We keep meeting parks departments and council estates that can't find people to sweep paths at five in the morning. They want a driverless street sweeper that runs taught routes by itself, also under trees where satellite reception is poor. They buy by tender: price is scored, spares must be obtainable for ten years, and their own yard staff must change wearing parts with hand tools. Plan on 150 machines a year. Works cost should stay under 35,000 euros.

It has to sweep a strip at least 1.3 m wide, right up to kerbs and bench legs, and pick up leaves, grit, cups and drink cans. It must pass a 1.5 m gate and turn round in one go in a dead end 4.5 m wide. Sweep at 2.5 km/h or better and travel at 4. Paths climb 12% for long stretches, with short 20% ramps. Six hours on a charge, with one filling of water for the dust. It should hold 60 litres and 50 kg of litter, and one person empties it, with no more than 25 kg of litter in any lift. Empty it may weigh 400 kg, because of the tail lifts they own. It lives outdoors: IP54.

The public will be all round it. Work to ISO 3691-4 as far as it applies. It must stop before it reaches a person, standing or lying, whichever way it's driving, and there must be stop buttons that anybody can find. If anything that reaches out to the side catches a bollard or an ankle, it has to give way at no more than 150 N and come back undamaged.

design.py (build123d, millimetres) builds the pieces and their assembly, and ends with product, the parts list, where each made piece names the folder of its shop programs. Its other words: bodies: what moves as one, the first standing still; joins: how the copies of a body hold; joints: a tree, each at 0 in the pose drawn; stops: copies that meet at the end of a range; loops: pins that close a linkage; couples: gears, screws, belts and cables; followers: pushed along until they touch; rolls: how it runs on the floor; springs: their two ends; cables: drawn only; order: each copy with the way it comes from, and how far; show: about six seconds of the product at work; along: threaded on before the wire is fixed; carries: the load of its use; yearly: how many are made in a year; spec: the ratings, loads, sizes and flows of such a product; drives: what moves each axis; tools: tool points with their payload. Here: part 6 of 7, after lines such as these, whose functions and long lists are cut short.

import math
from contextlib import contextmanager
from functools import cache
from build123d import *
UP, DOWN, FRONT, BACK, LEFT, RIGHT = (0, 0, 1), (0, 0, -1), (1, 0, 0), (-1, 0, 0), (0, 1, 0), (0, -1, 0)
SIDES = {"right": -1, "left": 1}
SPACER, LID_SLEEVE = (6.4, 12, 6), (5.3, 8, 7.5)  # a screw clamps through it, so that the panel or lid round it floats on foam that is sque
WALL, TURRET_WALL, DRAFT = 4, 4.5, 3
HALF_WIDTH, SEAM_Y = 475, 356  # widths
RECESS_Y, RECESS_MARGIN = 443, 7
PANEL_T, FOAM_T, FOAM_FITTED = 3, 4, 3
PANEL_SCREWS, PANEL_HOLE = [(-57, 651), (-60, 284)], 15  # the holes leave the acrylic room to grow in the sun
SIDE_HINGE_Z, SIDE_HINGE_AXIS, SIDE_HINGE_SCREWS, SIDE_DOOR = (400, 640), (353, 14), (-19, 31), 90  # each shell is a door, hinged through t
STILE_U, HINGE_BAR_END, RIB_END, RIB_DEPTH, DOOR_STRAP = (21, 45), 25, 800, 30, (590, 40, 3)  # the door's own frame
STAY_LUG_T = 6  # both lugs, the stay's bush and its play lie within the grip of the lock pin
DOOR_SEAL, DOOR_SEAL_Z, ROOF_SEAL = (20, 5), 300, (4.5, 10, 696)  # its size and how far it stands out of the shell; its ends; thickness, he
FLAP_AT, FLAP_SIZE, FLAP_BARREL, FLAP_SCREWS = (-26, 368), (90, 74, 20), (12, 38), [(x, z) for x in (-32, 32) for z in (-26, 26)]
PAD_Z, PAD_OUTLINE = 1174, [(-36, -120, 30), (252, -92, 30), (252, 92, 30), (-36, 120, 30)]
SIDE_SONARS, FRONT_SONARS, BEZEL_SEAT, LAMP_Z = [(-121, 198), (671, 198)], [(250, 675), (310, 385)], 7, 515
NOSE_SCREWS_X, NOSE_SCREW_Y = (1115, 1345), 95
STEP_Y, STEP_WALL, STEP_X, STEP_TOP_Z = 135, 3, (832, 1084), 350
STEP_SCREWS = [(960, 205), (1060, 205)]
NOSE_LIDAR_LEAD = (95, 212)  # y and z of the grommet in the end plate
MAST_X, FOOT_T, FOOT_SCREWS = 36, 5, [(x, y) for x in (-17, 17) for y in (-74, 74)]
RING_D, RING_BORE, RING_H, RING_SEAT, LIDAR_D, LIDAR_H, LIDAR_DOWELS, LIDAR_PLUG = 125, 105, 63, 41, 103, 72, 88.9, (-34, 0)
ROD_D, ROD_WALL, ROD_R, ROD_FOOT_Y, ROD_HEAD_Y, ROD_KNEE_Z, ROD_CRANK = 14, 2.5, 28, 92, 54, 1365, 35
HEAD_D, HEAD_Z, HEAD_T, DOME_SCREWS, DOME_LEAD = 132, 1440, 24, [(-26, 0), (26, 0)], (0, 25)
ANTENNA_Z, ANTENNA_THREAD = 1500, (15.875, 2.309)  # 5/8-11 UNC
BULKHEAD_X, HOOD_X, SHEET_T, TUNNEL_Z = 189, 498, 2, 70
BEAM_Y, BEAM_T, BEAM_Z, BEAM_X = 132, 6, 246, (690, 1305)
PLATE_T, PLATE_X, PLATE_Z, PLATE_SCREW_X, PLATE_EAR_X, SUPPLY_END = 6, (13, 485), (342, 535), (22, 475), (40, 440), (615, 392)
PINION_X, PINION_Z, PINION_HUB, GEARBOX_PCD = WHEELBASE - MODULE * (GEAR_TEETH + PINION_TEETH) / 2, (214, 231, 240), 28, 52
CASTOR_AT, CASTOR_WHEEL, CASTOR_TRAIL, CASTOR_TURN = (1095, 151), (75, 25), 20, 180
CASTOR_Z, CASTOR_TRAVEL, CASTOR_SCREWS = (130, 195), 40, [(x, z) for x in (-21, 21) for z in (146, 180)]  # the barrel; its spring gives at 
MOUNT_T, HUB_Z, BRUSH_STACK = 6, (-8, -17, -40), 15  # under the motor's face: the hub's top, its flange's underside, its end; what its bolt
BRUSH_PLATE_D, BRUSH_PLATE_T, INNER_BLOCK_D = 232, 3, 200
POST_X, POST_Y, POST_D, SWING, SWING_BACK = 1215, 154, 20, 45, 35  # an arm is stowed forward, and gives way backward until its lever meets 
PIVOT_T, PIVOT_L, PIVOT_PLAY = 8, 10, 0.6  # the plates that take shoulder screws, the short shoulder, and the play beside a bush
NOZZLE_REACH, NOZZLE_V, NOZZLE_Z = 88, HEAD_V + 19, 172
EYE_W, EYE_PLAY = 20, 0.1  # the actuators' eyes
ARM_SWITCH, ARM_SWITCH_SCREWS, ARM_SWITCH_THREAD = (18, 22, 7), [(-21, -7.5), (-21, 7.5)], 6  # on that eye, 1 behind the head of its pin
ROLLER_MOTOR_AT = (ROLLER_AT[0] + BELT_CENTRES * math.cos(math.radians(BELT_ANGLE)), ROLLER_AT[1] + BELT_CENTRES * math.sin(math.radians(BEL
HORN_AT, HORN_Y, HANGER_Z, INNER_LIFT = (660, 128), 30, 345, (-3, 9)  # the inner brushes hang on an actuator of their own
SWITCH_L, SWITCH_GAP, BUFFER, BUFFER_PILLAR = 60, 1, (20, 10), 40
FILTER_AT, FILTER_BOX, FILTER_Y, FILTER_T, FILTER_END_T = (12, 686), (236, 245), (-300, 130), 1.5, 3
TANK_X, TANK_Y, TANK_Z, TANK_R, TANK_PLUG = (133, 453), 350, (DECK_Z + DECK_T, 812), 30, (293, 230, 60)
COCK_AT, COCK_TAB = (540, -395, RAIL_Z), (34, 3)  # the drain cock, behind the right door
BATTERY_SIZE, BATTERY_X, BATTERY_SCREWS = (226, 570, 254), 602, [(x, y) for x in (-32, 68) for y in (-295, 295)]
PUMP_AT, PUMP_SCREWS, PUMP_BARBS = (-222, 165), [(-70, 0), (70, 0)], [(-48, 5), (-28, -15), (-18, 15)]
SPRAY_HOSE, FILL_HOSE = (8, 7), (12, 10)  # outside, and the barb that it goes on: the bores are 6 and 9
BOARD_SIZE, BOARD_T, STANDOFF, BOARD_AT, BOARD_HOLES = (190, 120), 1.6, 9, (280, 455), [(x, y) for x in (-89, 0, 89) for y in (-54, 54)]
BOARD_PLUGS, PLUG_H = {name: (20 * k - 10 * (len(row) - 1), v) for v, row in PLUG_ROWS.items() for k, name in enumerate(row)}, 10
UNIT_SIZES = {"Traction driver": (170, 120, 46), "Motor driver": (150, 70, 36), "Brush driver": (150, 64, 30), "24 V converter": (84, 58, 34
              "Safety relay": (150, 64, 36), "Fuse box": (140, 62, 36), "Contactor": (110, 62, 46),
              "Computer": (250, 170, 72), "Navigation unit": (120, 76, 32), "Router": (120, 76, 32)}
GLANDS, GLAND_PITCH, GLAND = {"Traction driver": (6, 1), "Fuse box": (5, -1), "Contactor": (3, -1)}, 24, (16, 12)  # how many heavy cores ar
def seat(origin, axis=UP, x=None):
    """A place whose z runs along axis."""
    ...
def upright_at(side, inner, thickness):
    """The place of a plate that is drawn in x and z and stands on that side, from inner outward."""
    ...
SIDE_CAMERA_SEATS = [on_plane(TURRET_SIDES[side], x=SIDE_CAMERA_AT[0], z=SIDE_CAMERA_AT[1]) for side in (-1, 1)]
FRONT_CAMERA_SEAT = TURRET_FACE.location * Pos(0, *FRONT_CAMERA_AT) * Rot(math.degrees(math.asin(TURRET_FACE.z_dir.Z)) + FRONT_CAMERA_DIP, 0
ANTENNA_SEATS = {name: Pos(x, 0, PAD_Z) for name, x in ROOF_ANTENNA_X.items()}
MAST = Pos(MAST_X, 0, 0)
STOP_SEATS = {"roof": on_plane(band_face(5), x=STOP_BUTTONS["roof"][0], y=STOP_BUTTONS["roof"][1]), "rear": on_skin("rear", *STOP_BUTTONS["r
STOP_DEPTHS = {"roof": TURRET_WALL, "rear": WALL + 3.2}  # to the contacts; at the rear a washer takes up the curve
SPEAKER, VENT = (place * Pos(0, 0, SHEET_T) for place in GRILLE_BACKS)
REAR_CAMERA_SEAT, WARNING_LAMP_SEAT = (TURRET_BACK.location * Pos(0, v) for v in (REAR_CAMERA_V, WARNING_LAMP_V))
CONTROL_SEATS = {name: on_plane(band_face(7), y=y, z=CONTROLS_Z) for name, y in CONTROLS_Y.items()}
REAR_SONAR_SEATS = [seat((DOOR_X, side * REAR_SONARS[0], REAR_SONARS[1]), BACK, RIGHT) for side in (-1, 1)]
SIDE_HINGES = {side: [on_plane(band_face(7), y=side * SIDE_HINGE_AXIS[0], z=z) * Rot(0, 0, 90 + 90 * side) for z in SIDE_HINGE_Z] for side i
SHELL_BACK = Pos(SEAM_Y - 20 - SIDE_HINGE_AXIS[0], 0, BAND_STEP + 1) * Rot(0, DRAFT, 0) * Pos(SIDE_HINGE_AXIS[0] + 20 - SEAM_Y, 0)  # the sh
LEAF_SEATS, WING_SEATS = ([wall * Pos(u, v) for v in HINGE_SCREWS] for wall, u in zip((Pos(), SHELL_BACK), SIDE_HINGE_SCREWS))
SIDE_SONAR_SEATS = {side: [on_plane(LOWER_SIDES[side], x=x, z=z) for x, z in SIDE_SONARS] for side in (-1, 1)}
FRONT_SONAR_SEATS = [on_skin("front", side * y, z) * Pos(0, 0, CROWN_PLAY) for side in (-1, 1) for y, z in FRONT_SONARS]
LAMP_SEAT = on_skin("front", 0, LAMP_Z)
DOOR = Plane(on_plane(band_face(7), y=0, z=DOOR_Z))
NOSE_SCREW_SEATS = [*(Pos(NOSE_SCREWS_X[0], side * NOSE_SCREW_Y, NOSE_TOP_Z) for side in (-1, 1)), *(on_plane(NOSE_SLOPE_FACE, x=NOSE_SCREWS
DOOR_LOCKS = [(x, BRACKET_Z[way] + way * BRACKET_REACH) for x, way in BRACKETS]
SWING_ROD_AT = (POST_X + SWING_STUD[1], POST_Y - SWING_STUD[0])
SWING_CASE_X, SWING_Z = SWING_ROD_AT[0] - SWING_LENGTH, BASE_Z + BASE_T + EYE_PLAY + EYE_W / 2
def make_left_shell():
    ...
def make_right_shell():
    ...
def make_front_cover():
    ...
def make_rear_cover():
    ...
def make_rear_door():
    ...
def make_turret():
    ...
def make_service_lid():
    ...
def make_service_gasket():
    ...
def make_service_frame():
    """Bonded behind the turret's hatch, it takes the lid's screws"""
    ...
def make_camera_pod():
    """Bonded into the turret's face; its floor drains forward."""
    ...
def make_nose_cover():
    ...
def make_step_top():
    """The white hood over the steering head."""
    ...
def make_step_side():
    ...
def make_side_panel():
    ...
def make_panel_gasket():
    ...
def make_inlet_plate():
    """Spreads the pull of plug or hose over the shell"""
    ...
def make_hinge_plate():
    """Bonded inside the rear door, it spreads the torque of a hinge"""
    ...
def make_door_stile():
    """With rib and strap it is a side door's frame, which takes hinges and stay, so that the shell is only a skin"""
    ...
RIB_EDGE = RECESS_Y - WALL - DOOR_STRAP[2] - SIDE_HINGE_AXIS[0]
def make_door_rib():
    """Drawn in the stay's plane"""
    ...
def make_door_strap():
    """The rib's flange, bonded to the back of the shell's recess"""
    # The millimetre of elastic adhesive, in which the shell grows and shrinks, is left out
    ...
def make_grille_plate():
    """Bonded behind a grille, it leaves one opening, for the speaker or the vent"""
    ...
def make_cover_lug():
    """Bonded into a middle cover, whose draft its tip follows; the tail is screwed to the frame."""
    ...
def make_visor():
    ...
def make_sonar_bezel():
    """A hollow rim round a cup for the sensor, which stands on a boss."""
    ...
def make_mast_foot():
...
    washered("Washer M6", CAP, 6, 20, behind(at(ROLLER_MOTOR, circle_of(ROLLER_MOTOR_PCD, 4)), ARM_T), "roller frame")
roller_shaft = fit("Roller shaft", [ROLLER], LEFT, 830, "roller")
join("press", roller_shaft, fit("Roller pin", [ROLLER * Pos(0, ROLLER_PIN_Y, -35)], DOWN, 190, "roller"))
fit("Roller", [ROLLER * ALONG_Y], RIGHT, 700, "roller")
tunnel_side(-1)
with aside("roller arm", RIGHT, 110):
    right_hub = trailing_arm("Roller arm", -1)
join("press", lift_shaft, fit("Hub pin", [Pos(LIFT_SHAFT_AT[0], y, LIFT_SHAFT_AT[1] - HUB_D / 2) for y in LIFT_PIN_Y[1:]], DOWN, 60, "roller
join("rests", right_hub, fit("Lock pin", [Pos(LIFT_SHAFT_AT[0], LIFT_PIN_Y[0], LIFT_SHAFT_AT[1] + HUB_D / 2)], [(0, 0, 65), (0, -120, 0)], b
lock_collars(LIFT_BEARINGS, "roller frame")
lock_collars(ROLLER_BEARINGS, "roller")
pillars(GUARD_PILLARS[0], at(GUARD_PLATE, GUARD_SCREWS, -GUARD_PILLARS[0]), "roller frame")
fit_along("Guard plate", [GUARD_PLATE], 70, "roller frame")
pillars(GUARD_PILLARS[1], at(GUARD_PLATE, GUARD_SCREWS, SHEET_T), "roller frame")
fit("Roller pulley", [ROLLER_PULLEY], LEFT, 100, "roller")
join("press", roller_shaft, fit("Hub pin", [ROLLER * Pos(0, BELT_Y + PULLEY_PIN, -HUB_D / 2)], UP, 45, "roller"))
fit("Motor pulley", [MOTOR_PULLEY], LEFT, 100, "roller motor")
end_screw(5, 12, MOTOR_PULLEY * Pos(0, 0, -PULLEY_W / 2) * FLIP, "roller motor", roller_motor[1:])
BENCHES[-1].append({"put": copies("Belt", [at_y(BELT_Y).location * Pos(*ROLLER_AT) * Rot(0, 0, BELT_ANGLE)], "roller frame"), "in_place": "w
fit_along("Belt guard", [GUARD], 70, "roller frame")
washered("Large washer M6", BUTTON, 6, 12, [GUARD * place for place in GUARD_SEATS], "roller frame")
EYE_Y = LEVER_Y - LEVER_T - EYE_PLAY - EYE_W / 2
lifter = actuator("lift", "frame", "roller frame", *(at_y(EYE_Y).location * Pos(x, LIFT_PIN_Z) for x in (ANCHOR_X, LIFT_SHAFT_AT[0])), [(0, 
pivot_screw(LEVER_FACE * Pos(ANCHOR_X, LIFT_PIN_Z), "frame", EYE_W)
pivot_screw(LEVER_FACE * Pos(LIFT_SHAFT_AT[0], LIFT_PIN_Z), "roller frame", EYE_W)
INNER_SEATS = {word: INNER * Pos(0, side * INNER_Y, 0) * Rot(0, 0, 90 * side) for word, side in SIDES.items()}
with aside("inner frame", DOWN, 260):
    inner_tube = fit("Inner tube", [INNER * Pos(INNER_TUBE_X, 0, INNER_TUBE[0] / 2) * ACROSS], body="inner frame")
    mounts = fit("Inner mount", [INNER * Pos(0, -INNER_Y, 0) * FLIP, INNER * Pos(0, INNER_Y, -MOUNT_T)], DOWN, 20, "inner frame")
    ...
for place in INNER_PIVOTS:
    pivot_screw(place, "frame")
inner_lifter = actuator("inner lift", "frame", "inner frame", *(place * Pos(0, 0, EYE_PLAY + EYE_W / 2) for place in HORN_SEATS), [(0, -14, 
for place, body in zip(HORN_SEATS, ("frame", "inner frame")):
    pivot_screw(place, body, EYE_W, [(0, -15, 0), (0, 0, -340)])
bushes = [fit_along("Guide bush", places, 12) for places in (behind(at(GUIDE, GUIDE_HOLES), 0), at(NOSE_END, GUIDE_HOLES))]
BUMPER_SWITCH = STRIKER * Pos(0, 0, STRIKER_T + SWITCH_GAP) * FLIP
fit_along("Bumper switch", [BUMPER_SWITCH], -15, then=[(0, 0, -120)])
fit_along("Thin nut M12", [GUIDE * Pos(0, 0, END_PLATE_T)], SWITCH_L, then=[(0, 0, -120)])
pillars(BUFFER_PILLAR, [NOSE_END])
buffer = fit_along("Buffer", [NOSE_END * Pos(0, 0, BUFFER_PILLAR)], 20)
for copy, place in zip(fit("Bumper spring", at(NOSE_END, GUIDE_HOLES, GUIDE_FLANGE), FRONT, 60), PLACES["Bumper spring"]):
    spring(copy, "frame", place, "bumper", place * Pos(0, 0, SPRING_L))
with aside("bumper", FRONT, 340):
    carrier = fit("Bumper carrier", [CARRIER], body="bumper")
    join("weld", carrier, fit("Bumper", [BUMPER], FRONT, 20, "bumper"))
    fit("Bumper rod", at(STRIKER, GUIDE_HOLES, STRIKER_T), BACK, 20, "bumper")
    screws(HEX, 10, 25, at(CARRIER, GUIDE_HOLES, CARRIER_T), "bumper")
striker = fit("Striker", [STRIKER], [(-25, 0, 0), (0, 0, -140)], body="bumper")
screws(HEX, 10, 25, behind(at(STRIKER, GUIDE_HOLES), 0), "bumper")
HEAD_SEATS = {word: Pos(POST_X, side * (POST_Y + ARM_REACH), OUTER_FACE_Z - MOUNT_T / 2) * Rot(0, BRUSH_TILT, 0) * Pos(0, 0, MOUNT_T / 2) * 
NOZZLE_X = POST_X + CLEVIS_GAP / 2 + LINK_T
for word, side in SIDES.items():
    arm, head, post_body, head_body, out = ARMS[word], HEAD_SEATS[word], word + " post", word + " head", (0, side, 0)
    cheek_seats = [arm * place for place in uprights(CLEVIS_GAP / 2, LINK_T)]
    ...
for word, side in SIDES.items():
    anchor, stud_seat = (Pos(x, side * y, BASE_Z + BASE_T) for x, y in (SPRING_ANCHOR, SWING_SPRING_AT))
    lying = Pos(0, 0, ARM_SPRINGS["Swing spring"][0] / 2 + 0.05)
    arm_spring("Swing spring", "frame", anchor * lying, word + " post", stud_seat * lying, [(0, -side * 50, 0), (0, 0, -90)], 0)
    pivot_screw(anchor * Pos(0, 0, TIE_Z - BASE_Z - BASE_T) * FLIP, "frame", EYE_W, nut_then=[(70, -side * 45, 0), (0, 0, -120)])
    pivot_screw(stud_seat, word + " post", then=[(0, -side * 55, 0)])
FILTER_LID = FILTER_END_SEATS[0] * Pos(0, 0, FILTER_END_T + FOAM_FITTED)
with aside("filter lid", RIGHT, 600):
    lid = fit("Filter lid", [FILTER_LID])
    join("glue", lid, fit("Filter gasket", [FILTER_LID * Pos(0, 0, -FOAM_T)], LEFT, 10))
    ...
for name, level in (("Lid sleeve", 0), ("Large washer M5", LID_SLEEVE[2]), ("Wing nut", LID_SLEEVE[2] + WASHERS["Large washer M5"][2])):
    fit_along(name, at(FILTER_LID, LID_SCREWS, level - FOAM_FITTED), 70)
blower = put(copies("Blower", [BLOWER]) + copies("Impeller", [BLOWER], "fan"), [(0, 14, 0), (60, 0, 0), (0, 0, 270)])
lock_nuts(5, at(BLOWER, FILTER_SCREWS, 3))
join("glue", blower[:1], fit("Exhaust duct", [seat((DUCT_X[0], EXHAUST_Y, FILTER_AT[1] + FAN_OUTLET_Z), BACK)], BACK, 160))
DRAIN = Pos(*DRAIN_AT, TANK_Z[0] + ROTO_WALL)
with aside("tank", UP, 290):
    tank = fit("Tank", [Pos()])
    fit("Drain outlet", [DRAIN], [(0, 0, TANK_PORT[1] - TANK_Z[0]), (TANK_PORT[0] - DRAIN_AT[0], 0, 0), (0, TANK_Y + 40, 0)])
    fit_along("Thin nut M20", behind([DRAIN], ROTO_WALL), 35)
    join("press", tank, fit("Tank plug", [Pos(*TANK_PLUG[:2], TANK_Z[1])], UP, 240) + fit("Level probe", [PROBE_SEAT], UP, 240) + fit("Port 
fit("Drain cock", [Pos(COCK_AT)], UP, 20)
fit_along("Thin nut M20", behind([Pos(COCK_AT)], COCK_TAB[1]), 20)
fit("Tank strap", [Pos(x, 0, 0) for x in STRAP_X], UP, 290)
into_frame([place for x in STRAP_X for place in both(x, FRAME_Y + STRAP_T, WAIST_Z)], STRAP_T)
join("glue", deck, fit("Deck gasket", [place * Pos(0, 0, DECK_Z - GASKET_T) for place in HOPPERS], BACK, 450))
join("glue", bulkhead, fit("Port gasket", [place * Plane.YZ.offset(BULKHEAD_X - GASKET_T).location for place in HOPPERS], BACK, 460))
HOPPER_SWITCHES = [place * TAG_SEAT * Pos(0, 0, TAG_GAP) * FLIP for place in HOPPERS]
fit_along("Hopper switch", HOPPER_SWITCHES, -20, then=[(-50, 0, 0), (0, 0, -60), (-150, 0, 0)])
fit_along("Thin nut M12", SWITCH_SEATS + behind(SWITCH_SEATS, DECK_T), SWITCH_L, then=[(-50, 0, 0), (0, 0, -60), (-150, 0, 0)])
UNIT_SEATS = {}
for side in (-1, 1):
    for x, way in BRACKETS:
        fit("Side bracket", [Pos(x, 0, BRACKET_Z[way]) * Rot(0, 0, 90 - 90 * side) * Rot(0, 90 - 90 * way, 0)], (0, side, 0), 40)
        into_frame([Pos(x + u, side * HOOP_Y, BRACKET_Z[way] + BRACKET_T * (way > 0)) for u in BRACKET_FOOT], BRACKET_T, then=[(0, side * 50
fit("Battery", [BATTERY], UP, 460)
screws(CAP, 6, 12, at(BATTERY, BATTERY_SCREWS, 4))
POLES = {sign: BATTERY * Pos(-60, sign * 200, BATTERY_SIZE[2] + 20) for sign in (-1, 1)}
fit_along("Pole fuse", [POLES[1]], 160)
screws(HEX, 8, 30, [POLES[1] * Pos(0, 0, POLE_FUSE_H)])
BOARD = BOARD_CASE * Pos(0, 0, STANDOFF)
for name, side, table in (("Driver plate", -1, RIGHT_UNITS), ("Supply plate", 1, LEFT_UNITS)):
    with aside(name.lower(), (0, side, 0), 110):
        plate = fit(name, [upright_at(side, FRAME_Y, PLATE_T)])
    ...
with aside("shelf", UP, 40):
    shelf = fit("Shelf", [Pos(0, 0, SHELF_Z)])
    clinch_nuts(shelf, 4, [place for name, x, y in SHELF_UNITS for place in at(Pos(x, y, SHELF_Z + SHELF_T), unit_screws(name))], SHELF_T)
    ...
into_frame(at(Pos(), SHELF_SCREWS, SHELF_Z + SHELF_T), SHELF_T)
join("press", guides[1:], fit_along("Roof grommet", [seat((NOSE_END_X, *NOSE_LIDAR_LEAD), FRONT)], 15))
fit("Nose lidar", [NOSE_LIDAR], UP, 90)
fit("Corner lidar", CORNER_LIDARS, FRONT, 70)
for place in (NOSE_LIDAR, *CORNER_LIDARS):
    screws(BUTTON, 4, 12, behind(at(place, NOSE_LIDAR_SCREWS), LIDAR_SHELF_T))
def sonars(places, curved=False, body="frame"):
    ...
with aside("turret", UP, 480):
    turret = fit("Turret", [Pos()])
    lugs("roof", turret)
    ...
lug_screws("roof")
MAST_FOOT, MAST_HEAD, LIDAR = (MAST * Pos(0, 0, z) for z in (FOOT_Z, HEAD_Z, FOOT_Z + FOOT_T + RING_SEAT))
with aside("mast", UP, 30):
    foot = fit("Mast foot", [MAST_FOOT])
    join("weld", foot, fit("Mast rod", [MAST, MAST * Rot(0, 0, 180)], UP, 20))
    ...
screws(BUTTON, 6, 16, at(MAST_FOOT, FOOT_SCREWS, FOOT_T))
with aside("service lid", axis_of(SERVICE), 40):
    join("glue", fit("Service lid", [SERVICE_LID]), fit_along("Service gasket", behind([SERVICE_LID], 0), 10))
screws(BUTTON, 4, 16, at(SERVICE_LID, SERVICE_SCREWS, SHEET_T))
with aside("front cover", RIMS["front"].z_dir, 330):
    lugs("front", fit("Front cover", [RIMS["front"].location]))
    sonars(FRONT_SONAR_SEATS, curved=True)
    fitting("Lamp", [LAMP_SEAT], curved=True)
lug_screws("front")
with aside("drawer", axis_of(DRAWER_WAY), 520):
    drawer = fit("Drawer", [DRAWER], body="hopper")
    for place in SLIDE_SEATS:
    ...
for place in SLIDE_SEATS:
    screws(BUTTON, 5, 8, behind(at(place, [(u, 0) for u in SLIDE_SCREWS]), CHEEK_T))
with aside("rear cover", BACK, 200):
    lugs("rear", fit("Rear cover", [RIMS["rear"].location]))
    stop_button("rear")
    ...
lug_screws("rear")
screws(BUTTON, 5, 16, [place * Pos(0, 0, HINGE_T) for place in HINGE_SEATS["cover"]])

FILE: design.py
for word, side in SIDES.items():
    out, panel_y, door = (0, side, 0), RECESS_Y + FOAM_FITTED, word + " door"
    screw_seats, lock_seats = ([outward(side, x, RECESS_Y, z) for x, z in points] for points in (PANEL_SCREWS, DOOR_LOCKS))
    locks = [f"{word} {level} lock" for level in ("upper", "lower")]
    for name, place in zip(locks, lock_seats):
        hinge(name, door, place, range=[0, 90], holds_by=put(copies("Lock body", [place], door) + copies("Lock stud", [place], name), out, 30))
        turned(place, 90)
    fork, stay_pin = STAY_SEATS[side]
    stay_seat = seat(fork.position, DOOR.y_dir, stay_pin.position - fork.position) * Pos(0, 0, -EYE_W / 2 - EYE_PLAY)
    with aside(door, out, 150):
        shell = fit(f"{word.title()} shell", [Pos()], body=door)
        with aside(word + " door frame", [(12, 0, 0), (0, -side * 120, 0)]):
            rib = fit("Door rib", [STAY_PLANES[side] * Pos(0, 0, -PIVOT_T / 2)], body=door)
            flats = fit_along("Door stile", [HINGE_MIDDLES[side] * SHELL_BACK * Pos(0, 0, -WALL - PLATE_T)], 20, door)
            flats += fit_along("Door strap", [STAY_PLANES[side] * seat((RIB_EDGE, RIB_END - DOOR_STRAP[0] / 2, 0), FRONT)], 20, door)
            join("weld", rib, flats)
            stay = put(copies("Stay tube", [stay_seat], word + " stay") + copies("Stay rod", [stay_seat], word + " stay rod"), -DOOR.y_dir, 30)
            join("press", stay[:1], fit_along("Stay bush", [stay_seat * Pos(0, 0, -EYE_W / 2)], -25, word + " stay"))
            pivot_screw(stay_pin * FLIP, door, EYE_W)
        join("glue", shell, flats)
        sonars(SIDE_SONAR_SEATS[side], body=door)
        socket = outward(side, FLAP_AT[0], RECESS_Y, FLAP_AT[1])
        fit_along("Charge socket" if side < 0 else "Water inlet", [socket], 60, door)
        fit("Inlet plate", [upright_at(side, RECESS_Y - WALL - SHEET_T, SHEET_T) * Pos(*FLAP_AT)], (0, -side, 0), 100, door)
        screws(BUTTON, 4, 12, behind(at(socket, FLAP_SCREWS), WALL + SHEET_T), door)
        with aside(word + " panel", out, 40):
            panel = fit("Side panel", [upright_at(side, panel_y, PANEL_T)], body=door)
            join("glue", panel, fit("Panel gasket", [upright_at(side, panel_y - FOAM_T, FOAM_T)], (0, -side, 0), 10, door))
        fit_along("Spacer", screw_seats, 40, door)
        washered("Large washer M6", BUTTON, 6, 20, [place * Pos(0, 0, SPACER[2]) for place in screw_seats], door)
        fit_along("Large washer M6", behind(screw_seats, WALL), 20, door)
        fit_along("Nut M6", behind(screw_seats, WALL + WASHERS["Large washer M6"][2]), 14, door)
        join("glue", shell, fit("Door seal", [upright_at(side, SEAM_Y - DOOR_SEAL[1], DOOR_SEAL[0])], (0, -side, 0), 20, door))
    leaves = put(copies("Side hinge leaf", SIDE_HINGES[side]) + copies("Side hinge wing", SIDE_HINGES[side], door), axis_of(SIDE_HINGES[side][0]), 70)
    for body, seats in (("frame", LEAF_SEATS), (door, WING_SEATS)):
        screws(BUTTON, 5, 20, [place * screw * Pos(0, 0, 7) for place in SIDE_HINGES[side] for screw in seats], body)
    fit_along("Lock ring", lock_seats, 20, door)
    hinge(door, "frame", SIDE_HINGES[side][0] * SIDE_KNUCKLE * FLIP, range=[0, SIDE_DOOR], after=dict.fromkeys(locks, 90), holds_by=leaves[::2])
    # A push of 50 N on the open door's edge puts 410 N on the stay, which stands 146 off the hinges' axis
    join("rests", [f"Stay lug-{2 + side}"], fit_along("Lock pin", [fork * Pos(0, 0, STAY_LUG_Z[0] + STAY_LUG_T)], 46, then=[(-54, 0, 0), (0, 0, -620)]))
    hinge(word + " stay", "frame", stay_seat)
    slide(word + " stay rod", word + " stay", stay_seat * seat((0, 0, 0), FRONT))
    loop(word + " stay rod", door, stay_seat * Pos(STAY_SHUT, 0))
    stop(door, SIDE_DOOR, *stay)
with aside("step", [(60, 0, 0), (0, 0, 200)]):
    step_top = fit("Step top", [Pos()])
    for side, place in zip((-1, 1), uprights(BEAM_Y, STEP_WALL)):
        join("weld", step_top, fit("Step side", [place], (0, side, 0), 20))
screws(BUTTON, 5, 10, [place for x, z in STEP_SCREWS for place in both(x, STEP_Y, z)])

# Castors and nose cover
for word, side in SIDES.items():
    stem, castor = Pos(CASTOR_AT[0], side * CASTOR_AT[1], 0), word + " castor"
    swivel = stem * Rot(0, 0, CASTOR_TURN)
    hub = swivel * seat((-CASTOR_TRAIL, 0, CASTOR_WHEEL[0] / 2), RIGHT)
    unit = put(copies("Castor bracket", [stem * Rot(0, 0, 90 - 90 * side)]) + copies("Castor fork", [swivel], castor) + copies("Castor wheel", [hub], castor + " wheel"), (0, side, 0), 60)
    screws(CAP, 6, 12, [outward(side, CASTOR_AT[0] + x, BEAM_Y + 5, z) for x, z in CASTOR_SCREWS])
    hinge(castor, "frame", stem * Pos(0, 0, CASTOR_Z[0]), type="turn-slide", range=[0, CASTOR_TRAVEL], holds_by="load")
    hinge(castor + " wheel", castor, hub)
    for position in (0, CASTOR_TRAVEL):
        stop(castor + ".slide", position, *unit[:2])
pillars(NOSE_PILLAR, at(UNDER_BEAM, [(NOSE_SCREWS_X[0], way * NOSE_SCREW_Y) for way in (-1, 1)]))
fit("Nose cover", [Pos()], UP, 280)
washered("Large washer M6", BUTTON, 6, 12, NOSE_SCREW_SEATS)
ORDER[FRAME_WELDED:FRAME_WELDED] = RIVETING

# Brushes
for word in SIDES:
    fit_along("Inner brush", [INNER_SEATS[word]], -60, word + " inner brush")
    brush_bolts(word + " inner brush", INNER_SEATS[word])
    fit_along("Brush plate", [HEAD_SEATS[word] * Pos(0, 0, HUB_Z[1] - BRUSH_PLATE_T)], -50, word + " brush")
    fit_along("Outer brush", [HEAD_SEATS[word]], -60, word + " brush")
    brush_bolts(word + " brush", HEAD_SEATS[word])


# ---------------------------------------------------------------- harness and hoses

# The battery's main cables are single cores of 16 mm2, and the traction motor's phases of 10; every other cable holds all the cores of its load.
# Plugs, ties every 200, hose clips and the sealant in the mouths of the mast's rods and round the dome camera's lead are left out
CABLES, BEND = [], 3.6  # bend radius in diameters
SHEATHS = {"black": "black rubber", "red": "#b3201a plastic", "grey": "#77797d plastic", "yellow": "#d8b020 plastic", "hose": "#2c3340 plastic"}


def lead(d, colour, start, end, moves="", beyond=(), body="frame"):
    """A cable between two terminals, each a place whose z points out of it. Each move runs along one axis to a coordinate,
    or without one to that of the far end. beyond: points (body, place, direction) on the moving links, where end is the last clip."""
    points, last = [start.position, start.position + axis_of(start) * BEND * d], end.position + axis_of(end) * BEND * d
    for move in moves.split():
        k, point = "xyz".index(move[0]), list(points[-1])
        point[k] = float(move[1:] or tuple(last)[k])
        points.append(Vector(point))
    corners = [points[0]]
    for point, following in zip([*points[1:], last], [*points[2:], last, end.position]):
        if (following - point).length > 11 and (point - corners[-1]).get_angle(following - point) > 1:
            corners.append(point)
    corners.append(end.position)
    through = [(body, start.position, corners[1] - corners[0])]
    for k, (a, b, c) in enumerate(zip(corners, corners[1:], corners[2:])):
        room = min((b - a).length * (0.48 if k else 0.95), (c - b).length * (0.48 if k < len(corners) - 3 else 0.95))
        tangent = min(BEND * d * math.tan(math.radians((b - a).get_angle(c - b) / 2)), room)
        through += [(body, b + way.normalized() * tangent * sign, way) for way, sign in ((b - a, -1), (c - b, 1))]
    through += [(body, end.position, corners[-1] - corners[-2]), *beyond]
    CABLES.append({"d": d, "finish": SHEATHS[colour], "through": [[body, xyz(point), xyz(Vector(way).normalized())] for body, point, way in through]})


def plug(unit, u=0, row=1, v=0):
    """On a socket of an electrical unit, u along it and v across."""
    length, _, height = UNIT_SIZES[unit.rsplit("-", 1)[0]]
    return UNIT_SEATS[unit] * Pos(u, row * (length / 2 - 25) + v, height)


def gland(unit, k):
    return UNIT_SEATS[unit + "-1"] * gland_seats(unit)[k] * Pos(0, 0, GLAND[1])


def board_plug(name):
    return BOARD * Pos(*BOARD_PLUGS[name], BOARD_T + PLUG_H)


def tail(place, length=STUD_L, u=0):
    """Where the lead leaves the stud of a fitting."""
    return place * Pos(u, 0, -length) * FLIP


def sonar_tail(place, u=0):
    return tail(place, STUD_L + 1, u)


def clip(x, y, z, heading):
    return seat((x, y, z), -Vector(heading))


def into(body, place):
    return body, place.position, -axis_of(place)

def up_the_mast(side):
    """Up the bore of a mast rod and out of its top."""
    (foot, low), (_, knee), (head, crank), (_, top) = MAST_ROD_PATH
    slant, ease = Vector(0, side * (head - foot), crank - knee).normalized(), ROD_R * math.tan(math.radians(ROD_CRANK / 2))
    knee, crank = Vector(MAST_X, side * foot, knee), Vector(MAST_X, side * head, crank)
    return [("frame", point, way) for point, way in ((knee - Vector(UP) * ease, UP), (knee + slant * ease, slant), (crank - slant * ease, slant), (crank + Vector(UP) * ease, UP), ((MAST_X, side * head, top), UP))]


def along_links(word, *points):
    """Points on an outrigger or a door, given for the left one."""
    side = SIDES[word]
    return [(f"{word} {link}", (x, side * y, z), (a, side * b, c)) for link, (x, y, z), (a, b, c) in points]


def on_the_door(word, *points):
    return along_links(word, *(("door", point, way) for point, way in points))


def sonar_entry(body, place, heading):
    """A bend from that heading into a sonar's stud."""
    terminal, radius = sonar_tail(place) * Pos(0, 2.5), BEND * 4
    return (body, (terminal * Pos(0, 0, radius)).position - Vector(heading) * radius, heading), into(body, terminal)


def arm_clip(word, which):
    """Where a lead leaves the end plate, to pass under the post's axis."""
    return clip(ARM_CLIPS[which][0], SIDES[word] * ARM_CLIPS[which][1], 110, DOWN)


BATTERY_SOCKET = BATTERY * Pos(-60, 0, BATTERY_SIZE[2] + 14)
STOP_TAILS = {which: tail(place, STOP_DEPTHS[which] + 46) for which, place in STOP_SEATS.items()}
ISOLATOR_TAILS = [tail(CONTROL_SEATS["Isolator"], WALL) * place * Pos(0, 0, GLAND[1]) for place in ISOLATOR_GLANDS]
HOPPER_TAILS = [tail(place, SWITCH_L) for place in HOPPER_SWITCHES]
TANK_BARBS = at(Pos(*TANK_PLUG[:2], TANK_Z[1]), [(-14, 0), (14, 0)], 20)
BARBS = at(PUMP, PUMP_BARBS, 80)
ARM_CLIPS, UNDER_Z = {"hose": (1290, 26), "lift": (1290, 16), "brush": (1290, 6)}, 72
INNER_LEADS = {word: [into("inner frame", place * seat((-50, 0, COVER_LEAD_Z), BACK))] for word, place in INNER_SEATS.items()}
SWING_LEADS = {word: [(word + " swing actuator", (SWING_CASE_X + 45, side * SWING_ROD_AT[1], SWING_Z + 18), DOWN)] for word, side in SIDES.items()}
SWITCH_CLIPS = {word: clip(1140, side * 96, 205, FRONT) for word, side in SIDES.items()}
SWITCH_LEADS = {word: along_links(word, *(("swing rod", (SWING_ROD_AT[0] - 14, SWING_ROD_AT[1], SWING_Z + EYE_W / 2 + ARM_SWITCH[2] + rise), DOWN) for rise in (18, 0))) for word in SIDES}
CORNER_TAILS = [place * seat((-30, 0, 24), BACK) for place in CORNER_LIDARS]
NOSE_CLIPS = [clip(BEAM_X[1] - 4, NOSE_LIDAR_LEAD[0], NOSE_LIDAR_LEAD[1] + rise, FRONT) for rise in (-2.6, 2.1)]
NOSE_LIDAR_LEADS = [[into("frame", place * Pos(0, 0, -14)), ("frame", (1400, NOSE_LIDAR_LEAD[0], NOSE_LIDAR.position.Z + z), FRONT), into("frame", NOSE_LIDAR * seat((0, 30, z), LEFT))]
                    for place, z in zip(NOSE_CLIPS, (16, 26))]
LIFT_LEADS = {word: along_links(word, ("post", (POST_X, POST_Y + 10, UNDER_Z), LEFT), ("lower link", (POST_X, 265, UNDER_Z + 5), LEFT), ("lift actuator", (POST_X, 295, 114), UP)) for word in SIDES}
BRUSH_LEADS = {word: [*along_links(word, ("post", (POST_X - 9, POST_Y + 10, UNDER_Z), LEFT), ("lower link", (POST_X - 9, 255, UNDER_Z), LEFT), ("lower link", (1183, 300, 80), (-0.5, 1, 0.5)),
                                    ("upper link", (1182, 365, 175), (0.1, 0.7, 1))),
                      *(into(word + " head", HEAD_SEATS[word] * seat((-reach, 0, COVER_LEAD_Z), BACK)) for reach in (90, 50))] for word in SIDES}
HOSE_LEADS = {word: along_links(word, ("post", (POST_X + 9, POST_Y + 10, UNDER_Z), LEFT), ("lower link", (POST_X + 9, 255, UNDER_Z), LEFT), ("lower link", (1258, 305, 80), (1, 1, 0.5)),
                                 ("upper link", (1288, 365, 180), (0.2, 0.5, 1)), ("head", (1316, 425, 228), (0.6, 0.9, 0)),
                                 ("head", (NOZZLE_X + NOZZLE_REACH, POST_Y + NOZZLE_V, NOZZLE_Z + 20), DOWN)) for word in SIDES}
# The leads to a door run along its hinge line, where they twist
INLET_CLIPS, SONAR_CLIPS = ({word: clip(x, side * 370, z, DOWN) for word, side in SIDES.items()} for x, z in ((-230, 600), (-190, 540)))
INLET_LEADS = {word: [*on_the_door(word, ((-238, 380, 470), DOWN), ((-150, RECESS_Y + INLET_TAIL[1], FLAP_AT[1]), FRONT)),
                      into(word + " door", outward(side, FLAP_AT[0], RECESS_Y, FLAP_AT[1]) * inlet_tail(-side))] for word, side in SIDES.items()}
SONAR_LEADS = {word: [*on_the_door(word, ((-250, 368, 350), DOWN), ((-200, 440, SIDE_SONARS[0][1] + 4), (1, 0.3, -0.2))), *sonar_entry(word + " door", SIDE_SONAR_SEATS[side][0], FRONT)] for word, side in SIDES.items()}
SONAR_SPLICE = (-160, -250, 580)  # where the sonars' lead, with its 24 V and CAN, branches to the three doors and the level probe
REAR_SONAR_LEAD = [("door", (-302, 150, 562), LEFT), ("door", (-302, 240, 500), DOWN), ("door", (-300, 235, 430), (0, -0.2, -1)), *sonar_entry("door", REAR_SONAR_SEATS[1], DOWN)]

# Rails: 51.2 V from the battery, through the fuse of 125 A on its pole and the isolator on the rear cover, to the fuse box. The contactor (150 A) switches the traction driver and four
# fused branches: roller 25 A, steering 10 A, brushes 15 A, blower 15 A. The key switches both converters' branches of 10 A, so that a parked machine draws nothing.
# Charging, 58 V 20 A: from the inlet through the fuse box's charge relay and fuse of 30 A. The plug's pilot contact closes that relay and opens an input of the safety relay.
# 24 V, 15 A from its converter: controller board, safety relay, three scanners, level probe, actuators, brake, pump, shaker. 12 V, 15 A from its converter: computer, and through it the sensors, radios and warning lamp.
# Traction motor and encoder: traction driver (100 A). Roller motor: motor driver 2 (30 A). Steering servo: motor driver 1. Right brushes: brush driver 1 (2 x 8 A), left brushes: brush driver 2.
# Blower: its own driver. Six actuators: a bridge (2.9 A) and a potentiometer input each on the board. Brake, pump, shaker, lamp: a fuse and a switch each on the board.
# Steering encoder, sonars, level probe, battery and drivers talk CAN to the board; cameras, roof lidar and nose scanner talk Ethernet to the computer.
# The pump is pulsed two thirds of the time, so that 48 l last six hours; at the probe's low level it stops, and the machine goes to be filled.
# The safety relay has two paths. Emergency stop: both stop buttons, the remote stop, the bumper switch and both hopper switches. The traction driver ramps down (SS1); 0.8 s later the relay
# drops the contactor and the board's output supply, so that the brake falls in at rest. It closes again only on the reset button; the computer stays on.
# Protective stop: the three scanners' safe outputs and both arm switches. The traction driver ramps down and holds (SS2), and the disc brushes lose their torque; contactor, steering and
# brake supply stay on, and the machine goes on by itself 2 s after its field is clear. It backs off a folded arm at a creep. A ramp that overruns trips the emergency path.
# The ramp is 2.3 m/s2: 155 N m at the axle, at 450 kg. From 5 km/h, with 0.12 s to respond, the machine stops in 0.59 m. The fields turn with the steering and reach 1 m beyond bumper and
# brushes: the nose's scanner sees 90 degrees to each side, and each corner's the pocket behind its outrigger and the ground round that brush. The bumper alone guards a creep of 0.25 m/s.
# An arm switch opens at 3 degrees of fold. With the arms out the speed is held to 3 km/h: a stop of 175 in the 200 that an arm then still gives. Stowed, at 5 km/h: 460 in 475.
lead(8, "red", POLES[1] * seat((0, 45, POLE_FUSE_H / 2), LEFT), ISOLATOR_TAILS[0], "y290 z820 x y z")
lead(8, "red", ISOLATOR_TAILS[1], gland("Fuse box", 4), "z570 y320 z520 x y")
lead(8, "black", POLES[-1], gland("Traction driver", 5), "y-370 x550 z500")
lead(8, "black", gland("Traction driver", 4), gland("Fuse box", 2), "y-310 z550 x450 y300 x z y")
lead(8, "red", gland("Fuse box", 0), gland("Contactor", 0), "z360 x z")
lead(8, "red", gland("Contactor", 2), gland("Traction driver", 3), "z550 x450 z650 x500 y-300 z y")
lead(8, "red", gland("Contactor", 1), gland("Fuse box", 1), "x530 z540 x670 z x")
lead(8, "black", gland("Fuse box", 3), INLET_CLIPS["right"], "y320 x-180 z560 y z x", INLET_LEADS["right"])
lead(8, "black", plug("Fuse box-1", -20, -1), plug("Motor driver-2", 0), "z650 y-420 z")
lead(6, "black", plug("Fuse box-1", -10, -1), plug("Motor driver-1", 0), "z650 y-410 z")
lead(7, "black", plug("Fuse box-1", 10, -1), plug("Brush driver-2", 20), "z650 y-410 z")
lead(7, "black", plug("Brush driver-2", -20), plug("Brush driver-1", -10), "y-430 x y")
lead(7, "black", plug("Fuse box-1", 20, -1), BLOWER * Pos(12, 0, SCROLL_W + 48), "z630 x50 y340")
lead(5, "black", plug("Fuse box-1", 10), plug("24 V converter-1", 0), "y420 x70")
lead(5, "black", plug("Fuse box-1", 20), plug("12 V converter-1", -10), "z550 x80 z")
lead(4, "black", plug("Fuse box-1", -20), tail(CONTROL_SEATS["Key"], WALL + 46), "z540 x-190 z580 y")
lead(7, "red", gland("Traction driver", 0), TRACTION * seat((84, 0, 56), FRONT), "z330 y-320 x-180 z y-270 x y")
lead(7, "yellow", gland("Traction driver", 1), TRACTION * seat((84, 9, 76), FRONT), "z330 y-320 x-280 z y")
lead(7, "black", gland("Traction driver", 2), TRACTION * seat((84, 18, 96), FRONT), "z320 y-320 x-270 z y")
lead(4, "grey", plug("Traction driver-1", 0), TRACTION * Pos(0, 0, 220), "y-430 x50 z330 y-340 x-240 z140 y x")
lead(8, "black", plug("Motor driver-2", 20), clip(690, 240, 260, RIGHT), "y-430 z310 x520 y-150 x640 z360 y z310 x z", [("roller frame", (ROLLER_MOTOR_AT[0] + 46, 165, ROLLER_MOTOR_AT[1]), BACK)])
lead(7, "black", plug("Motor driver-1", 20), seat((PINION_X, 44, BEAM_Z + 142), LEFT), "z440 x500 y-300 x760 y60 z")
lead(7, "black", plug("Brush driver-1", 20), clip(760, -220, 280, DOWN), "z330 x680 y x z", INNER_LEADS["right"])
lead(7, "black", plug("Brush driver-2", 0), clip(760, 220, 280, DOWN), "y-420 z320 x650 y-300 z370 y z x", INNER_LEADS["left"])
lead(7, "black", plug("Brush driver-1", 10), arm_clip("right", "brush"), "y-420 z330 y-370 x540 y-160 x820 y-80 x990 z220 x1300 y-10 z", BRUSH_LEADS["right"])
lead(7, "black", plug("Brush driver-2", 10), arm_clip("left", "brush"), "z340 x740 y-180 z140 y-110 z190 x1280 y z", BRUSH_LEADS["left"])
lead(FILL_HOSE[0], "hose", TANK_BARBS[1], INLET_CLIPS["left"], "x-70 z780 y360 z", INLET_LEADS["left"])
lead(FILL_HOSE[0], "hose", tail(DRAIN, DRAIN_NECK + BARB_L), Pos(COCK_AT) * Pos(0, 0, COCK_H + BARB_L), "y-302 x y z")
lead(SPRAY_HOSE[0], "hose", TANK_BARBS[0], BARBS[0], "z890 y-170 z830 x500 z660 x740 z x")
lead(SPRAY_HOSE[0], "hose", BARBS[1], arm_clip("right", "hose"), "x730 z130 y-120 z200 x y z", HOSE_LEADS["right"])
lead(SPRAY_HOSE[0], "hose", BARBS[2], arm_clip("left", "hose"), "x720 y-110 z200 x1110 y x1280 z", HOSE_LEADS["left"])
lead(6, "black", board_plug("supply"), plug("24 V converter-1", -20), "y400 z330 y360 x y410 z")
lead(4, "black", plug("24 V converter-1", 20), plug("Safety relay-1", 15, -1), "z380 x")
lead(4, "black", plug("Safety relay-1", -5, -1), plug("Contactor-1", 0), "y z540 x z")
lead(5, "grey", board_plug("safety relay"), plug("Safety relay-1", -15, -1), "y400 z320 y360 x y z")
lead(5, "yellow", plug("Safety relay-1", 15), STOP_TAILS["rear"] * Pos(-5, 0), "y430 z580 x-140 y z x")
lead(5, "yellow", STOP_TAILS["rear"] * Pos(5, 0), STOP_TAILS["roof"], "x-150 z y-130 z830 x500 z790 y")
lead(4, "yellow", plug("Safety relay-1", 5), tail(CONTROL_SEATS["Reset"], WALL + 46), "y430 z590 x-140 y z690 x")
lead(4, "yellow", plug("Safety relay-1", -5), plug("Router-1", -30), "z590 y160 z900 x")
lead(4, "yellow", plug("Safety relay-1", -15), plug("Fuse box-1", -10), "y410 z540 x550 z x")
lead(4, "yellow", plug("Safety relay-1", 22), HOPPER_TAILS[1] * Pos(0, -3), "x-80 z570 y180 z630")
lead(4, "yellow", HOPPER_TAILS[1] * Pos(0, 3), HOPPER_TAILS[0], "z640 y")
lead(4, "yellow", plug("Safety relay-1", 5, -1), tail(BUMPER_SWITCH, SWITCH_L), "y430 z340 x330 y370 x740 y80 z310 x980 z220 x1160 y10 z")
lead(4, "yellow", plug("Safety relay-1", -22, -1), NOSE_CLIPS[0], "z350 x680 z310 y x990 z210", NOSE_LIDAR_LEADS[0])
lead(4, "yellow", plug("Safety relay-1", -10, -1, 5), CORNER_TAILS[1], "z360 x770 z220")
lead(4, "yellow", plug("Safety relay-1", 0, -1, 5), CORNER_TAILS[0], "z340 x700 z270 y-220")
lead(4, "yellow", plug("Safety relay-1", 10, -1, 5), SWITCH_CLIPS["left"], "z340 x740 y80 z330 x1000 y90 z", SWITCH_LEADS["left"])
lead(4, "yellow", plug("Safety relay-1", 21, -1, 5), SWITCH_CLIPS["right"], "z360 x740 y60 z310 x1000 z y", SWITCH_LEADS["right"])
lead(5, "yellow", plug("Safety relay-1", -22), plug("Traction driver-1", -20), "z560 x410 z650 x490 y-390")
lead(4, "yellow", plug("Safety relay-1", 0, 1, -5), plug("Brush driver-2", 5, 1, -5), "z560 x560 z650 y x")
lead(4, "yellow", plug("Brush driver-2", -5, 1, -5), plug("Brush driver-1", 0))
lead(5, "black", board_plug("roller lift"), clip(780, -130, 370, LEFT), "y400 z330 y330 x540 y150 x660 z y z330 x770 z", [("lift actuator", (780, EYE_Y, LIFT_PIN_Z + 23), DOWN)])
lead(5, "black", board_plug("inner lift"), clip(HORN_AT[0], 70, 310, RIGHT), "y400 z y360 x430 y420 x750 y210 x y", [("inner lift actuator", (HORN_AT[0], HORN_Y, 300), RIGHT)])
lead(5, "black", board_plug("right swing"), clip(1020, -100, 190, FRONT), "y400 z320 y320 x530 y150 x750 y70 x z230 y z", SWING_LEADS["right"])
lead(5, "black", board_plug("left swing"), clip(1020, 100, 190, FRONT), "y400 z350 x660 z290 y110 z x", SWING_LEADS["left"])
lead(5, "black", board_plug("right lift"), arm_clip("right", "lift"), "y400 z330 y340 x740 y80 x1000 z230 x y z", LIFT_LEADS["right"])
lead(5, "black", board_plug("left lift"), arm_clip("left", "lift"), "y400 z340 x650 z290 y120 z200 x y z", LIFT_LEADS["left"])
lead(5, "black", board_plug("pump"), PUMP * seat((58, 0, 33), FRONT), "y400 z330 y320 x y150 x500 y x z")
lead(5, "black", board_plug("shaker"), FILTER_LID * seat((28, 0, FILTER_END_T + 32), FRONT), "y400 z360 x410 z680 x490 y-420 x140 y-350 x")
lead(5, "black", board_plug("brake"), TRACTION * seat((-64, 0, 176), BACK), "y400 z330 y320 x z160 y")
lead(4, "black", board_plug("lamp"), tail(LAMP_SEAT), "y400 z360 y370 x510 y400 x630 z500 y290 x730 y x")
lead(4, "grey", board_plug("battery"), BATTERY_SOCKET, "y400 z370 x550 z700")
lead(4, "grey", board_plug("steering encoder"), KINGPIN_CAP * seat((-25, 0, CAP_T + 12), BACK), "y400 z340 y360 x650 z300 y40 z x y")
lead(4, "grey", board_plug("drivers"), plug("Traction driver-1", 30), "y400 z360 x400 z670 x490 y-370 x450 z540 y x")
lead(4, "grey", plug("Traction driver-1", -40), plug("Motor driver-2", -10), "z460 x z")
lead(4, "grey", plug("Motor driver-2", -20), plug("Motor driver-1", -10), "y-430 x y")
lead(4, "grey", plug("Motor driver-1", -20), plug("Brush driver-2", -10), "y-420 x y")
lead(4, "grey", plug("Brush driver-2", -15, 1, 6), plug("Brush driver-1", 5, 1, 6))
lead(4, "grey", plug("Brush driver-1", -20), BLOWER * Pos(-8, 0, SCROLL_W + 48), "y-430 z560 x-150 y z640 x z")
lead(4, "grey", clip(*SONAR_SPLICE, DOWN), PROBE_SEAT * Pos(0, 0, PROBE_HEAD), "z830 x z y")
lead(4, "grey", board_plug("computer"), plug("Computer-1", -60), "y400 z350 x-70 z780 y220 z900")
lead(4, "grey", board_plug("sonars"), sonar_tail(FRONT_SONAR_SEATS[3], 2.5), "y400 z350 y370 x740 y z x")
lead(4, "grey", sonar_tail(FRONT_SONAR_SEATS[3], -2.5), sonar_tail(FRONT_SONAR_SEATS[2], 2.5), "x750 z420 x720 y z")
lead(4, "grey", sonar_tail(FRONT_SONAR_SEATS[2], -2.5), sonar_tail(FRONT_SONAR_SEATS[0], 2.5), "z630 y z")
lead(4, "grey", sonar_tail(FRONT_SONAR_SEATS[0], -2.5), sonar_tail(FRONT_SONAR_SEATS[1], 2.5), "x690 y-300 z450 x760 z380 x")
lead(4, "grey", sonar_tail(FRONT_SONAR_SEATS[1], -2.5), clip(*SONAR_SPLICE, BACK), "x740 z350 y-340 x-220 z570 x y")
lead(4, "grey", clip(*SONAR_SPLICE, RIGHT), SONAR_CLIPS["left"], "y0 x y360 z", SONAR_LEADS["left"])
lead(4, "grey", clip(*SONAR_SPLICE, LEFT), SONAR_CLIPS["right"], "y-360 x z", SONAR_LEADS["right"])
lead(4, "grey", clip(*SONAR_SPLICE, FRONT), clip(-280, -100, 560, LEFT), "x-230 y z x", REAR_SONAR_LEAD)
lead(6, "black", plug("12 V converter-1", 20), plug("Computer-1", -70), "x-50 y370 z790 y170 z910")
lead(5, "grey", plug("Computer-1", 50), plug("Navigation unit-1", -10), "z")
lead(5, "grey", plug("Computer-1", 10), plug("Router-1", -10))
lead(4, "black", plug("Computer-1", -50), SPEAKER * Pos(0, 0, SPEAKER_DEPTH), "x160")
lead(4, "black", plug("Computer-1", -40), tail(WARNING_LAMP_SEAT), "y10")
lead(6, "grey", plug("Computer-1", -30), MAST * clip(*LIDAR_PLUG, MAST_POST_Z[1] - 10, UP), "z1120", [into("frame", tail(LIDAR * Pos(*LIDAR_PLUG), 14))])
lead(5, "grey", plug("Computer-1", 60), NOSE_CLIPS[1], "y160 z820 x560 z680 y80 x740 z270 x990 z", NOSE_LIDAR_LEADS[1])
lead(5, "grey", plug("Computer-1", 30), tail(FRONT_CAMERA_SEAT), "z1050 x320")
lead(5, "grey", plug("Computer-1", 0), tail(SIDE_CAMERA_SEATS[0], 34), "z x140")
lead(5, "grey", plug("Computer-1", 20), tail(SIDE_CAMERA_SEATS[1], 34), "z1000 y160")
lead(5, "grey", plug("Computer-1", -10), tail(REAR_CAMERA_SEAT, 34), "z1000")
lead(4, "black", plug("Computer-1", -20), clip(MAST_X, ROD_FOOT_Y, PAD_Z - 10, UP), "z1140", [*up_the_mast(1), *(into("frame", MAST_HEAD * Pos(*DOME_LEAD, z)) for z in (HEAD_T, 0))])
lead(4, "black", plug("Navigation unit-1", 10), clip(MAST_X, -ROD_FOOT_Y, PAD_Z - 10, UP), "z1120", [*up_the_mast(-1), ("frame", (MAST_X, -44, ANTENNA_Z + 16), UP)])
lead(4, "black", plug("Router-1", 0), tail(ANTENNA_SEATS["Radio antenna"]), "z1140 x")
lead(4, "black", plug("Router-1", 20), tail(ANTENNA_SEATS["Router antenna"]), "z1040 x y")
for word, side in SIDES.items():
    lead(4, "grey", *(sonar_tail(place) * Pos(0, -2.5) for place in SIDE_SONAR_SEATS[side]), body=word + " door")
lead(4, "grey", *(sonar_tail(place) * Pos(0, -2.5) for place in REAR_SONAR_SEATS), body="door")

if __name__ == "__main__":
    assembly = Compound(children=[
        *[place * make_left_shell() for place in PLACES["Left shell"]],  # Left shell
        *[place * make_right_shell() for place in PLACES["Right shell"]],  # Right shell
        *[place * make_turret() for place in PLACES["Turret"]],  # Turret
        *[place * make_front_cover() for place in PLACES["Front cover"]],  # Front cover
        *[place * make_rear_cover() for place in PLACES["Rear cover"]],  # Rear cover
        *[place * make_rear_door() for place in PLACES["Rear door"]],  # Rear door
        *[place * make_sonar_bezel() for place in PLACES["Sonar bezel"]],  # Sonar bezel
        *[place * make_nose_cover() for place in PLACES["Nose cover"]],  # Nose cover
        *[place * make_belt_guard() for place in PLACES["Belt guard"]],  # Belt guard
        *[place * make_motor_cover() for place in PLACES["Motor cover"]],  # Motor cover
        *[place * make_motor_cap() for place in PLACES["Motor cap"]],  # Motor cap
        *[place * make_side_panel() for place in PLACES["Side panel"]],  # Side panel
        *[place * make_visor() for place in PLACES["Visor"]],  # Visor
        *[place * make_camera_pod() for place in PLACES["Camera pod"]],  # Camera pod
        *[place * make_service_lid() for place in PLACES["Service lid"]],  # Service lid
        *[place * make_service_gasket() for place in PLACES["Service gasket"]],  # Service gasket
        *[place * make_service_frame() for place in PLACES["Service frame"]],  # Service frame
        *[place * make_step_top() for place in PLACES["Step top"]],  # Step top
        *[place * make_step_side() for place in PLACES["Step side"]],  # Step side
        *[place * make_panel_gasket() for place in PLACES["Panel gasket"]],  # Panel gasket
        *[place * make_filter_gasket() for place in PLACES["Filter gasket"]],  # Filter gasket
        *[place * make_deck_gasket() for place in PLACES["Deck gasket"]],  # Deck gasket
        *[place * make_port_gasket() for place in PLACES["Port gasket"]],  # Port gasket
        *[place * make_front_skirt() for place in PLACES["Front skirt"]],  # Front skirt
        *[place * make_rear_skirt() for place in PLACES["Rear skirt"]],  # Rear skirt
        *[place * make_side_skirt() for place in PLACES["Side skirt"]],  # Side skirt
        *[place * make_axle_rubber() for place in PLACES["Axle rubber"]],  # Axle rubber
        *[place * make_hopper() for place in PLACES["Hopper"]],  # Hopper
        *[place * make_tank() for place in PLACES["Tank"]],  # Tank
        *[place * make_exhaust_duct() for place in PLACES["Exhaust duct"]],  # Exhaust duct
        *[place * make_eye_spacer() for place in PLACES["Eye spacer"]],  # Eye spacer
        *[place * make_slotted_eye() for place in PLACES["Slotted eye"]],  # Slotted eye
        *[place * make_swing_eye() for place in PLACES["Swing eye"]],  # Swing eye
        *[place * make_rail() for place in PLACES["Rail"]],  # Rail
        *[place * make_cross_member() for place in PLACES["Cross member"]],  # Cross member
        *[place * make_rear_member() for place in PLACES["Rear member"]],  # Rear member
        *[place * make_cheek() for place in PLACES["Cheek"]],  # Cheek
        *[place * make_tunnel_side() for place in PLACES["Tunnel side"]],  # Tunnel side
        *[place * make_bulkhead() for place in PLACES["Bulkhead"]],  # Bulkhead
        *[place * make_hood() for place in PLACES["Hood"]],  # Hood
        *[place * make_splitter() for place in PLACES["Splitter"]],  # Splitter
        *[place * make_drawer() for place in PLACES["Drawer"]],  # Drawer
        *[place * make_filter_rail() for place in PLACES["Filter rail"]],  # Filter rail
        *[place * make_axle_pad() for place in PLACES["Axle pad"]],  # Axle pad
        *[place * make_gusset() for place in PLACES["Gusset"]],  # Gusset
        *[place * make_nose_beam() for place in PLACES["Nose beam"]],  # Nose beam
        *[place * make_beam_tie() for place in PLACES["Beam tie"]],  # Beam tie
        *[place * make_end_plate() for place in PLACES["End plate"]],  # End plate
        *[place * make_lidar_shelf() for place in PLACES["Lidar shelf"]],  # Lidar shelf
        *[place * make_lidar_arm() for place in PLACES["Lidar arm"]],  # Lidar arm
        *[place * make_hinge_bar() for place in PLACES["Hinge bar"]],  # Hinge bar
        *[place * make_hinge_web() for place in PLACES["Hinge web"]],  # Hinge web
        *[place * make_lintel() for place in PLACES["Lintel"]],  # Lintel
        *[place * make_stay_lug() for place in PLACES["Stay lug"]],  # Stay lug
        *[place * make_cock_tab() for place in PLACES["Cock tab"]],  # Cock tab
        *[place * make_radio_plate() for place in PLACES["Radio plate"]],  # Radio plate
        *[place * make_anchor() for place in PLACES["Anchor"]],  # Anchor
        *[place * make_battery_tray() for place in PLACES["Battery tray"]],  # Battery tray
        *[place * make_hoop() for place in PLACES["Hoop"]],  # Hoop
        *[place * make_waist_tube() for place in PLACES["Waist tube"]],  # Waist tube
        *[place * make_waist_stub() for place in PLACES["Waist stub"]],  # Waist stub
        *[place * make_deck() for place in PLACES["Deck"]],  # Deck
        *[place * make_side_bracket() for place in PLACES["Side bracket"]],  # Side bracket
        *[place * make_filter_box() for place in PLACES["Filter box"]],  # Filter box
        *[place * make_filter_frame() for place in PLACES["Filter frame"]],  # Filter frame
        *[place * make_fan_wall() for place in PLACES["Fan wall"]],  # Fan wall
        *[place * make_filter_lid() for place in PLACES["Filter lid"]],  # Filter lid
        *[place * make_shelf() for place in PLACES["Shelf"]],  # Shelf
        *[place * make_mast_post() for place in PLACES["Mast post"]],  # Mast post
        *[place * make_mast_plate() for place in PLACES["Mast plate"]],  # Mast plate
        *[place * make_fork_crown() for place in PLACES["Fork crown"]],  # Fork crown
        *[place * make_fork_leg() for place in PLACES["Fork leg"]],  # Fork leg
        *[place * make_inner_tube() for place in PLACES["Inner tube"]],  # Inner tube
        *[place * make_inner_mount() for place in PLACES["Inner mount"]],  # Inner mount
        *[place * make_inner_arm() for place in PLACES["Inner arm"]],  # Inner arm
        *[place * make_inner_horn() for place in PLACES["Inner horn"]],  # Inner horn
        *[place * make_hanger() for place in PLACES["Hanger"]],  # Hanger
        *[place * make_bumper_guide() for place in PLACES["Bumper guide"]],  # Bumper guide
        *[place * make_lift_lever() for place in PLACES["Lift lever"]],  # Lift lever
        *[place * make_lift_hub() for place in PLACES["Lift hub"]],  # Lift hub
        *[place * make_roller_arm() for place in PLACES["Roller arm"]],  # Roller arm
        *[place * make_motor_arm() for place in PLACES["Motor arm"]],  # Motor arm
        *[place * make_bumper() for place in PLACES["Bumper"]],  # Bumper
        *[place * make_bumper_carrier() for place in PLACES["Bumper carrier"]],  # Bumper carrier
        *[place * make_striker() for place in PLACES["Striker"]],  # Striker
        *[place * make_kingpin_cap() for place in PLACES["Kingpin cap"]],  # Kingpin cap
        *[place * make_wheel_spacer() for place in PLACES["Wheel spacer"]],  # Wheel spacer
        *[place * make_kingpin_housing() for place in PLACES["Kingpin housing"]],  # Kingpin housing
        *[place * make_brush_hub() for place in PLACES["Brush hub"]],  # Brush hub
        *[place * make_post() for place in PLACES["Post"]],  # Post
        *[place * make_swing_plate() for place in PLACES["Swing plate"]],  # Swing plate
        *[place * make_clevis_plate() for place in PLACES["Clevis plate"]],  # Clevis plate
        *[place * make_link_bar() for place in PLACES["Link bar"]],  # Link bar
        *[place * make_link_tube() for place in PLACES["Link tube"]],  # Link tube
        *[place * make_link_pin() for place in PLACES["Link pin"]],  # Link pin
        *[place * make_relief_pin() for place in PLACES["Relief pin"]],  # Relief pin
        *[place * make_bumper_rod() for place in PLACES["Bumper rod"]],  # Bumper rod
        *[place * make_head_plate() for place in PLACES["Head plate"]],  # Head plate
        *[place * make_outrigger_mount() for place in PLACES["Outrigger mount"]],  # Outrigger mount
        *[place * make_nozzle_bar() for place in PLACES["Nozzle bar"]],  # Nozzle bar
        *[place * make_mast_foot() for place in PLACES["Mast foot"]],  # Mast foot
        *[place * make_mast_rod() for place in PLACES["Mast rod"]],  # Mast rod
        *[place * make_tank_strap() for place in PLACES["Tank strap"]],  # Tank strap
        *[place * make_cross_strip() for place in PLACES["Cross strip"]],  # Cross strip
        *[place * make_side_strip() for place in PLACES["Side strip"]],  # Side strip
        *[place * make_latch_cam() for place in PLACES["Latch cam"]],  # Latch cam
        *[place * make_front_axle() for place in PLACES["Front axle"]],  # Front axle
        *[place * make_lift_shaft() for place in PLACES["Lift shaft"]],  # Lift shaft
        *[place * make_roller_shaft() for place in PLACES["Roller shaft"]],  # Roller shaft
        *[place * make_kingpin() for place in PLACES["Kingpin"]],  # Kingpin
        *[place * make_steering_gear() for place in PLACES["Steering gear"]],  # Steering gear
        *[place * make_steering_pinion() for place in PLACES["Steering pinion"]],  # Steering pinion
        *[place * make_cover_lug() for place in PLACES["Cover lug"]],  # Cover lug
        *[place * make_driver_plate() for place in PLACES["Driver plate"]],  # Driver plate
        *[place * make_supply_plate() for place in PLACES["Supply plate"]],  # Supply plate
        *[place * make_brush_plate() for place in PLACES["Brush plate"]],  # Brush plate
        *[place * make_gear_guard() for place in PLACES["Gear guard"]],  # Gear guard
        *[place * make_guard_plate() for place in PLACES["Guard plate"]],  # Guard plate
        *[place * make_inlet_plate() for place in PLACES["Inlet plate"]],  # Inlet plate
        *[place * make_hinge_plate() for place in PLACES["Hinge plate"]],  # Hinge plate
        *[place * make_door_stile() for place in PLACES["Door stile"]],  # Door stile
        *[place * make_door_rib() for place in PLACES["Door rib"]],  # Door rib
        *[place * make_door_strap() for place in PLACES["Door strap"]],  # Door strap
        *[place * make_grille_plate() for place in PLACES["Grille plate"]],  # Grille plate
        *[place * make_post_block() for place in PLACES["Post block"]],  # Post block
        *[place * make_magnet_holder() for place in PLACES["Magnet holder"]],  # Magnet holder
        *[place * make_carry_bar() for place in PLACES["Carry bar"]],  # Carry bar
        *[place * make_lidar_ring() for place in PLACES["Lidar ring"]],  # Lidar ring
        *[place * make_mast_head() for place in PLACES["Mast head"]],  # Mast head
        *[place * make_antenna_post() for place in PLACES["Antenna post"]],  # Antenna post
        *[place * make_bumper_spring() for place in PLACES["Bumper spring"]],  # Bumper spring
        *[place * make_controller_board() for place in PLACES["Controller board"]],  # Controller board
        *[place * make_axle_housing() for place in PLACES["Axle housing"]],  # Axle housing
        *[place * make_half_shaft() for place in PLACES["Half shaft"]],  # Half shaft
        *[place * make_traction_motor() for place in PLACES["Traction motor"]],  # Traction motor
        *[place * make_traction_brake() for place in PLACES["Traction brake"]],  # Traction brake
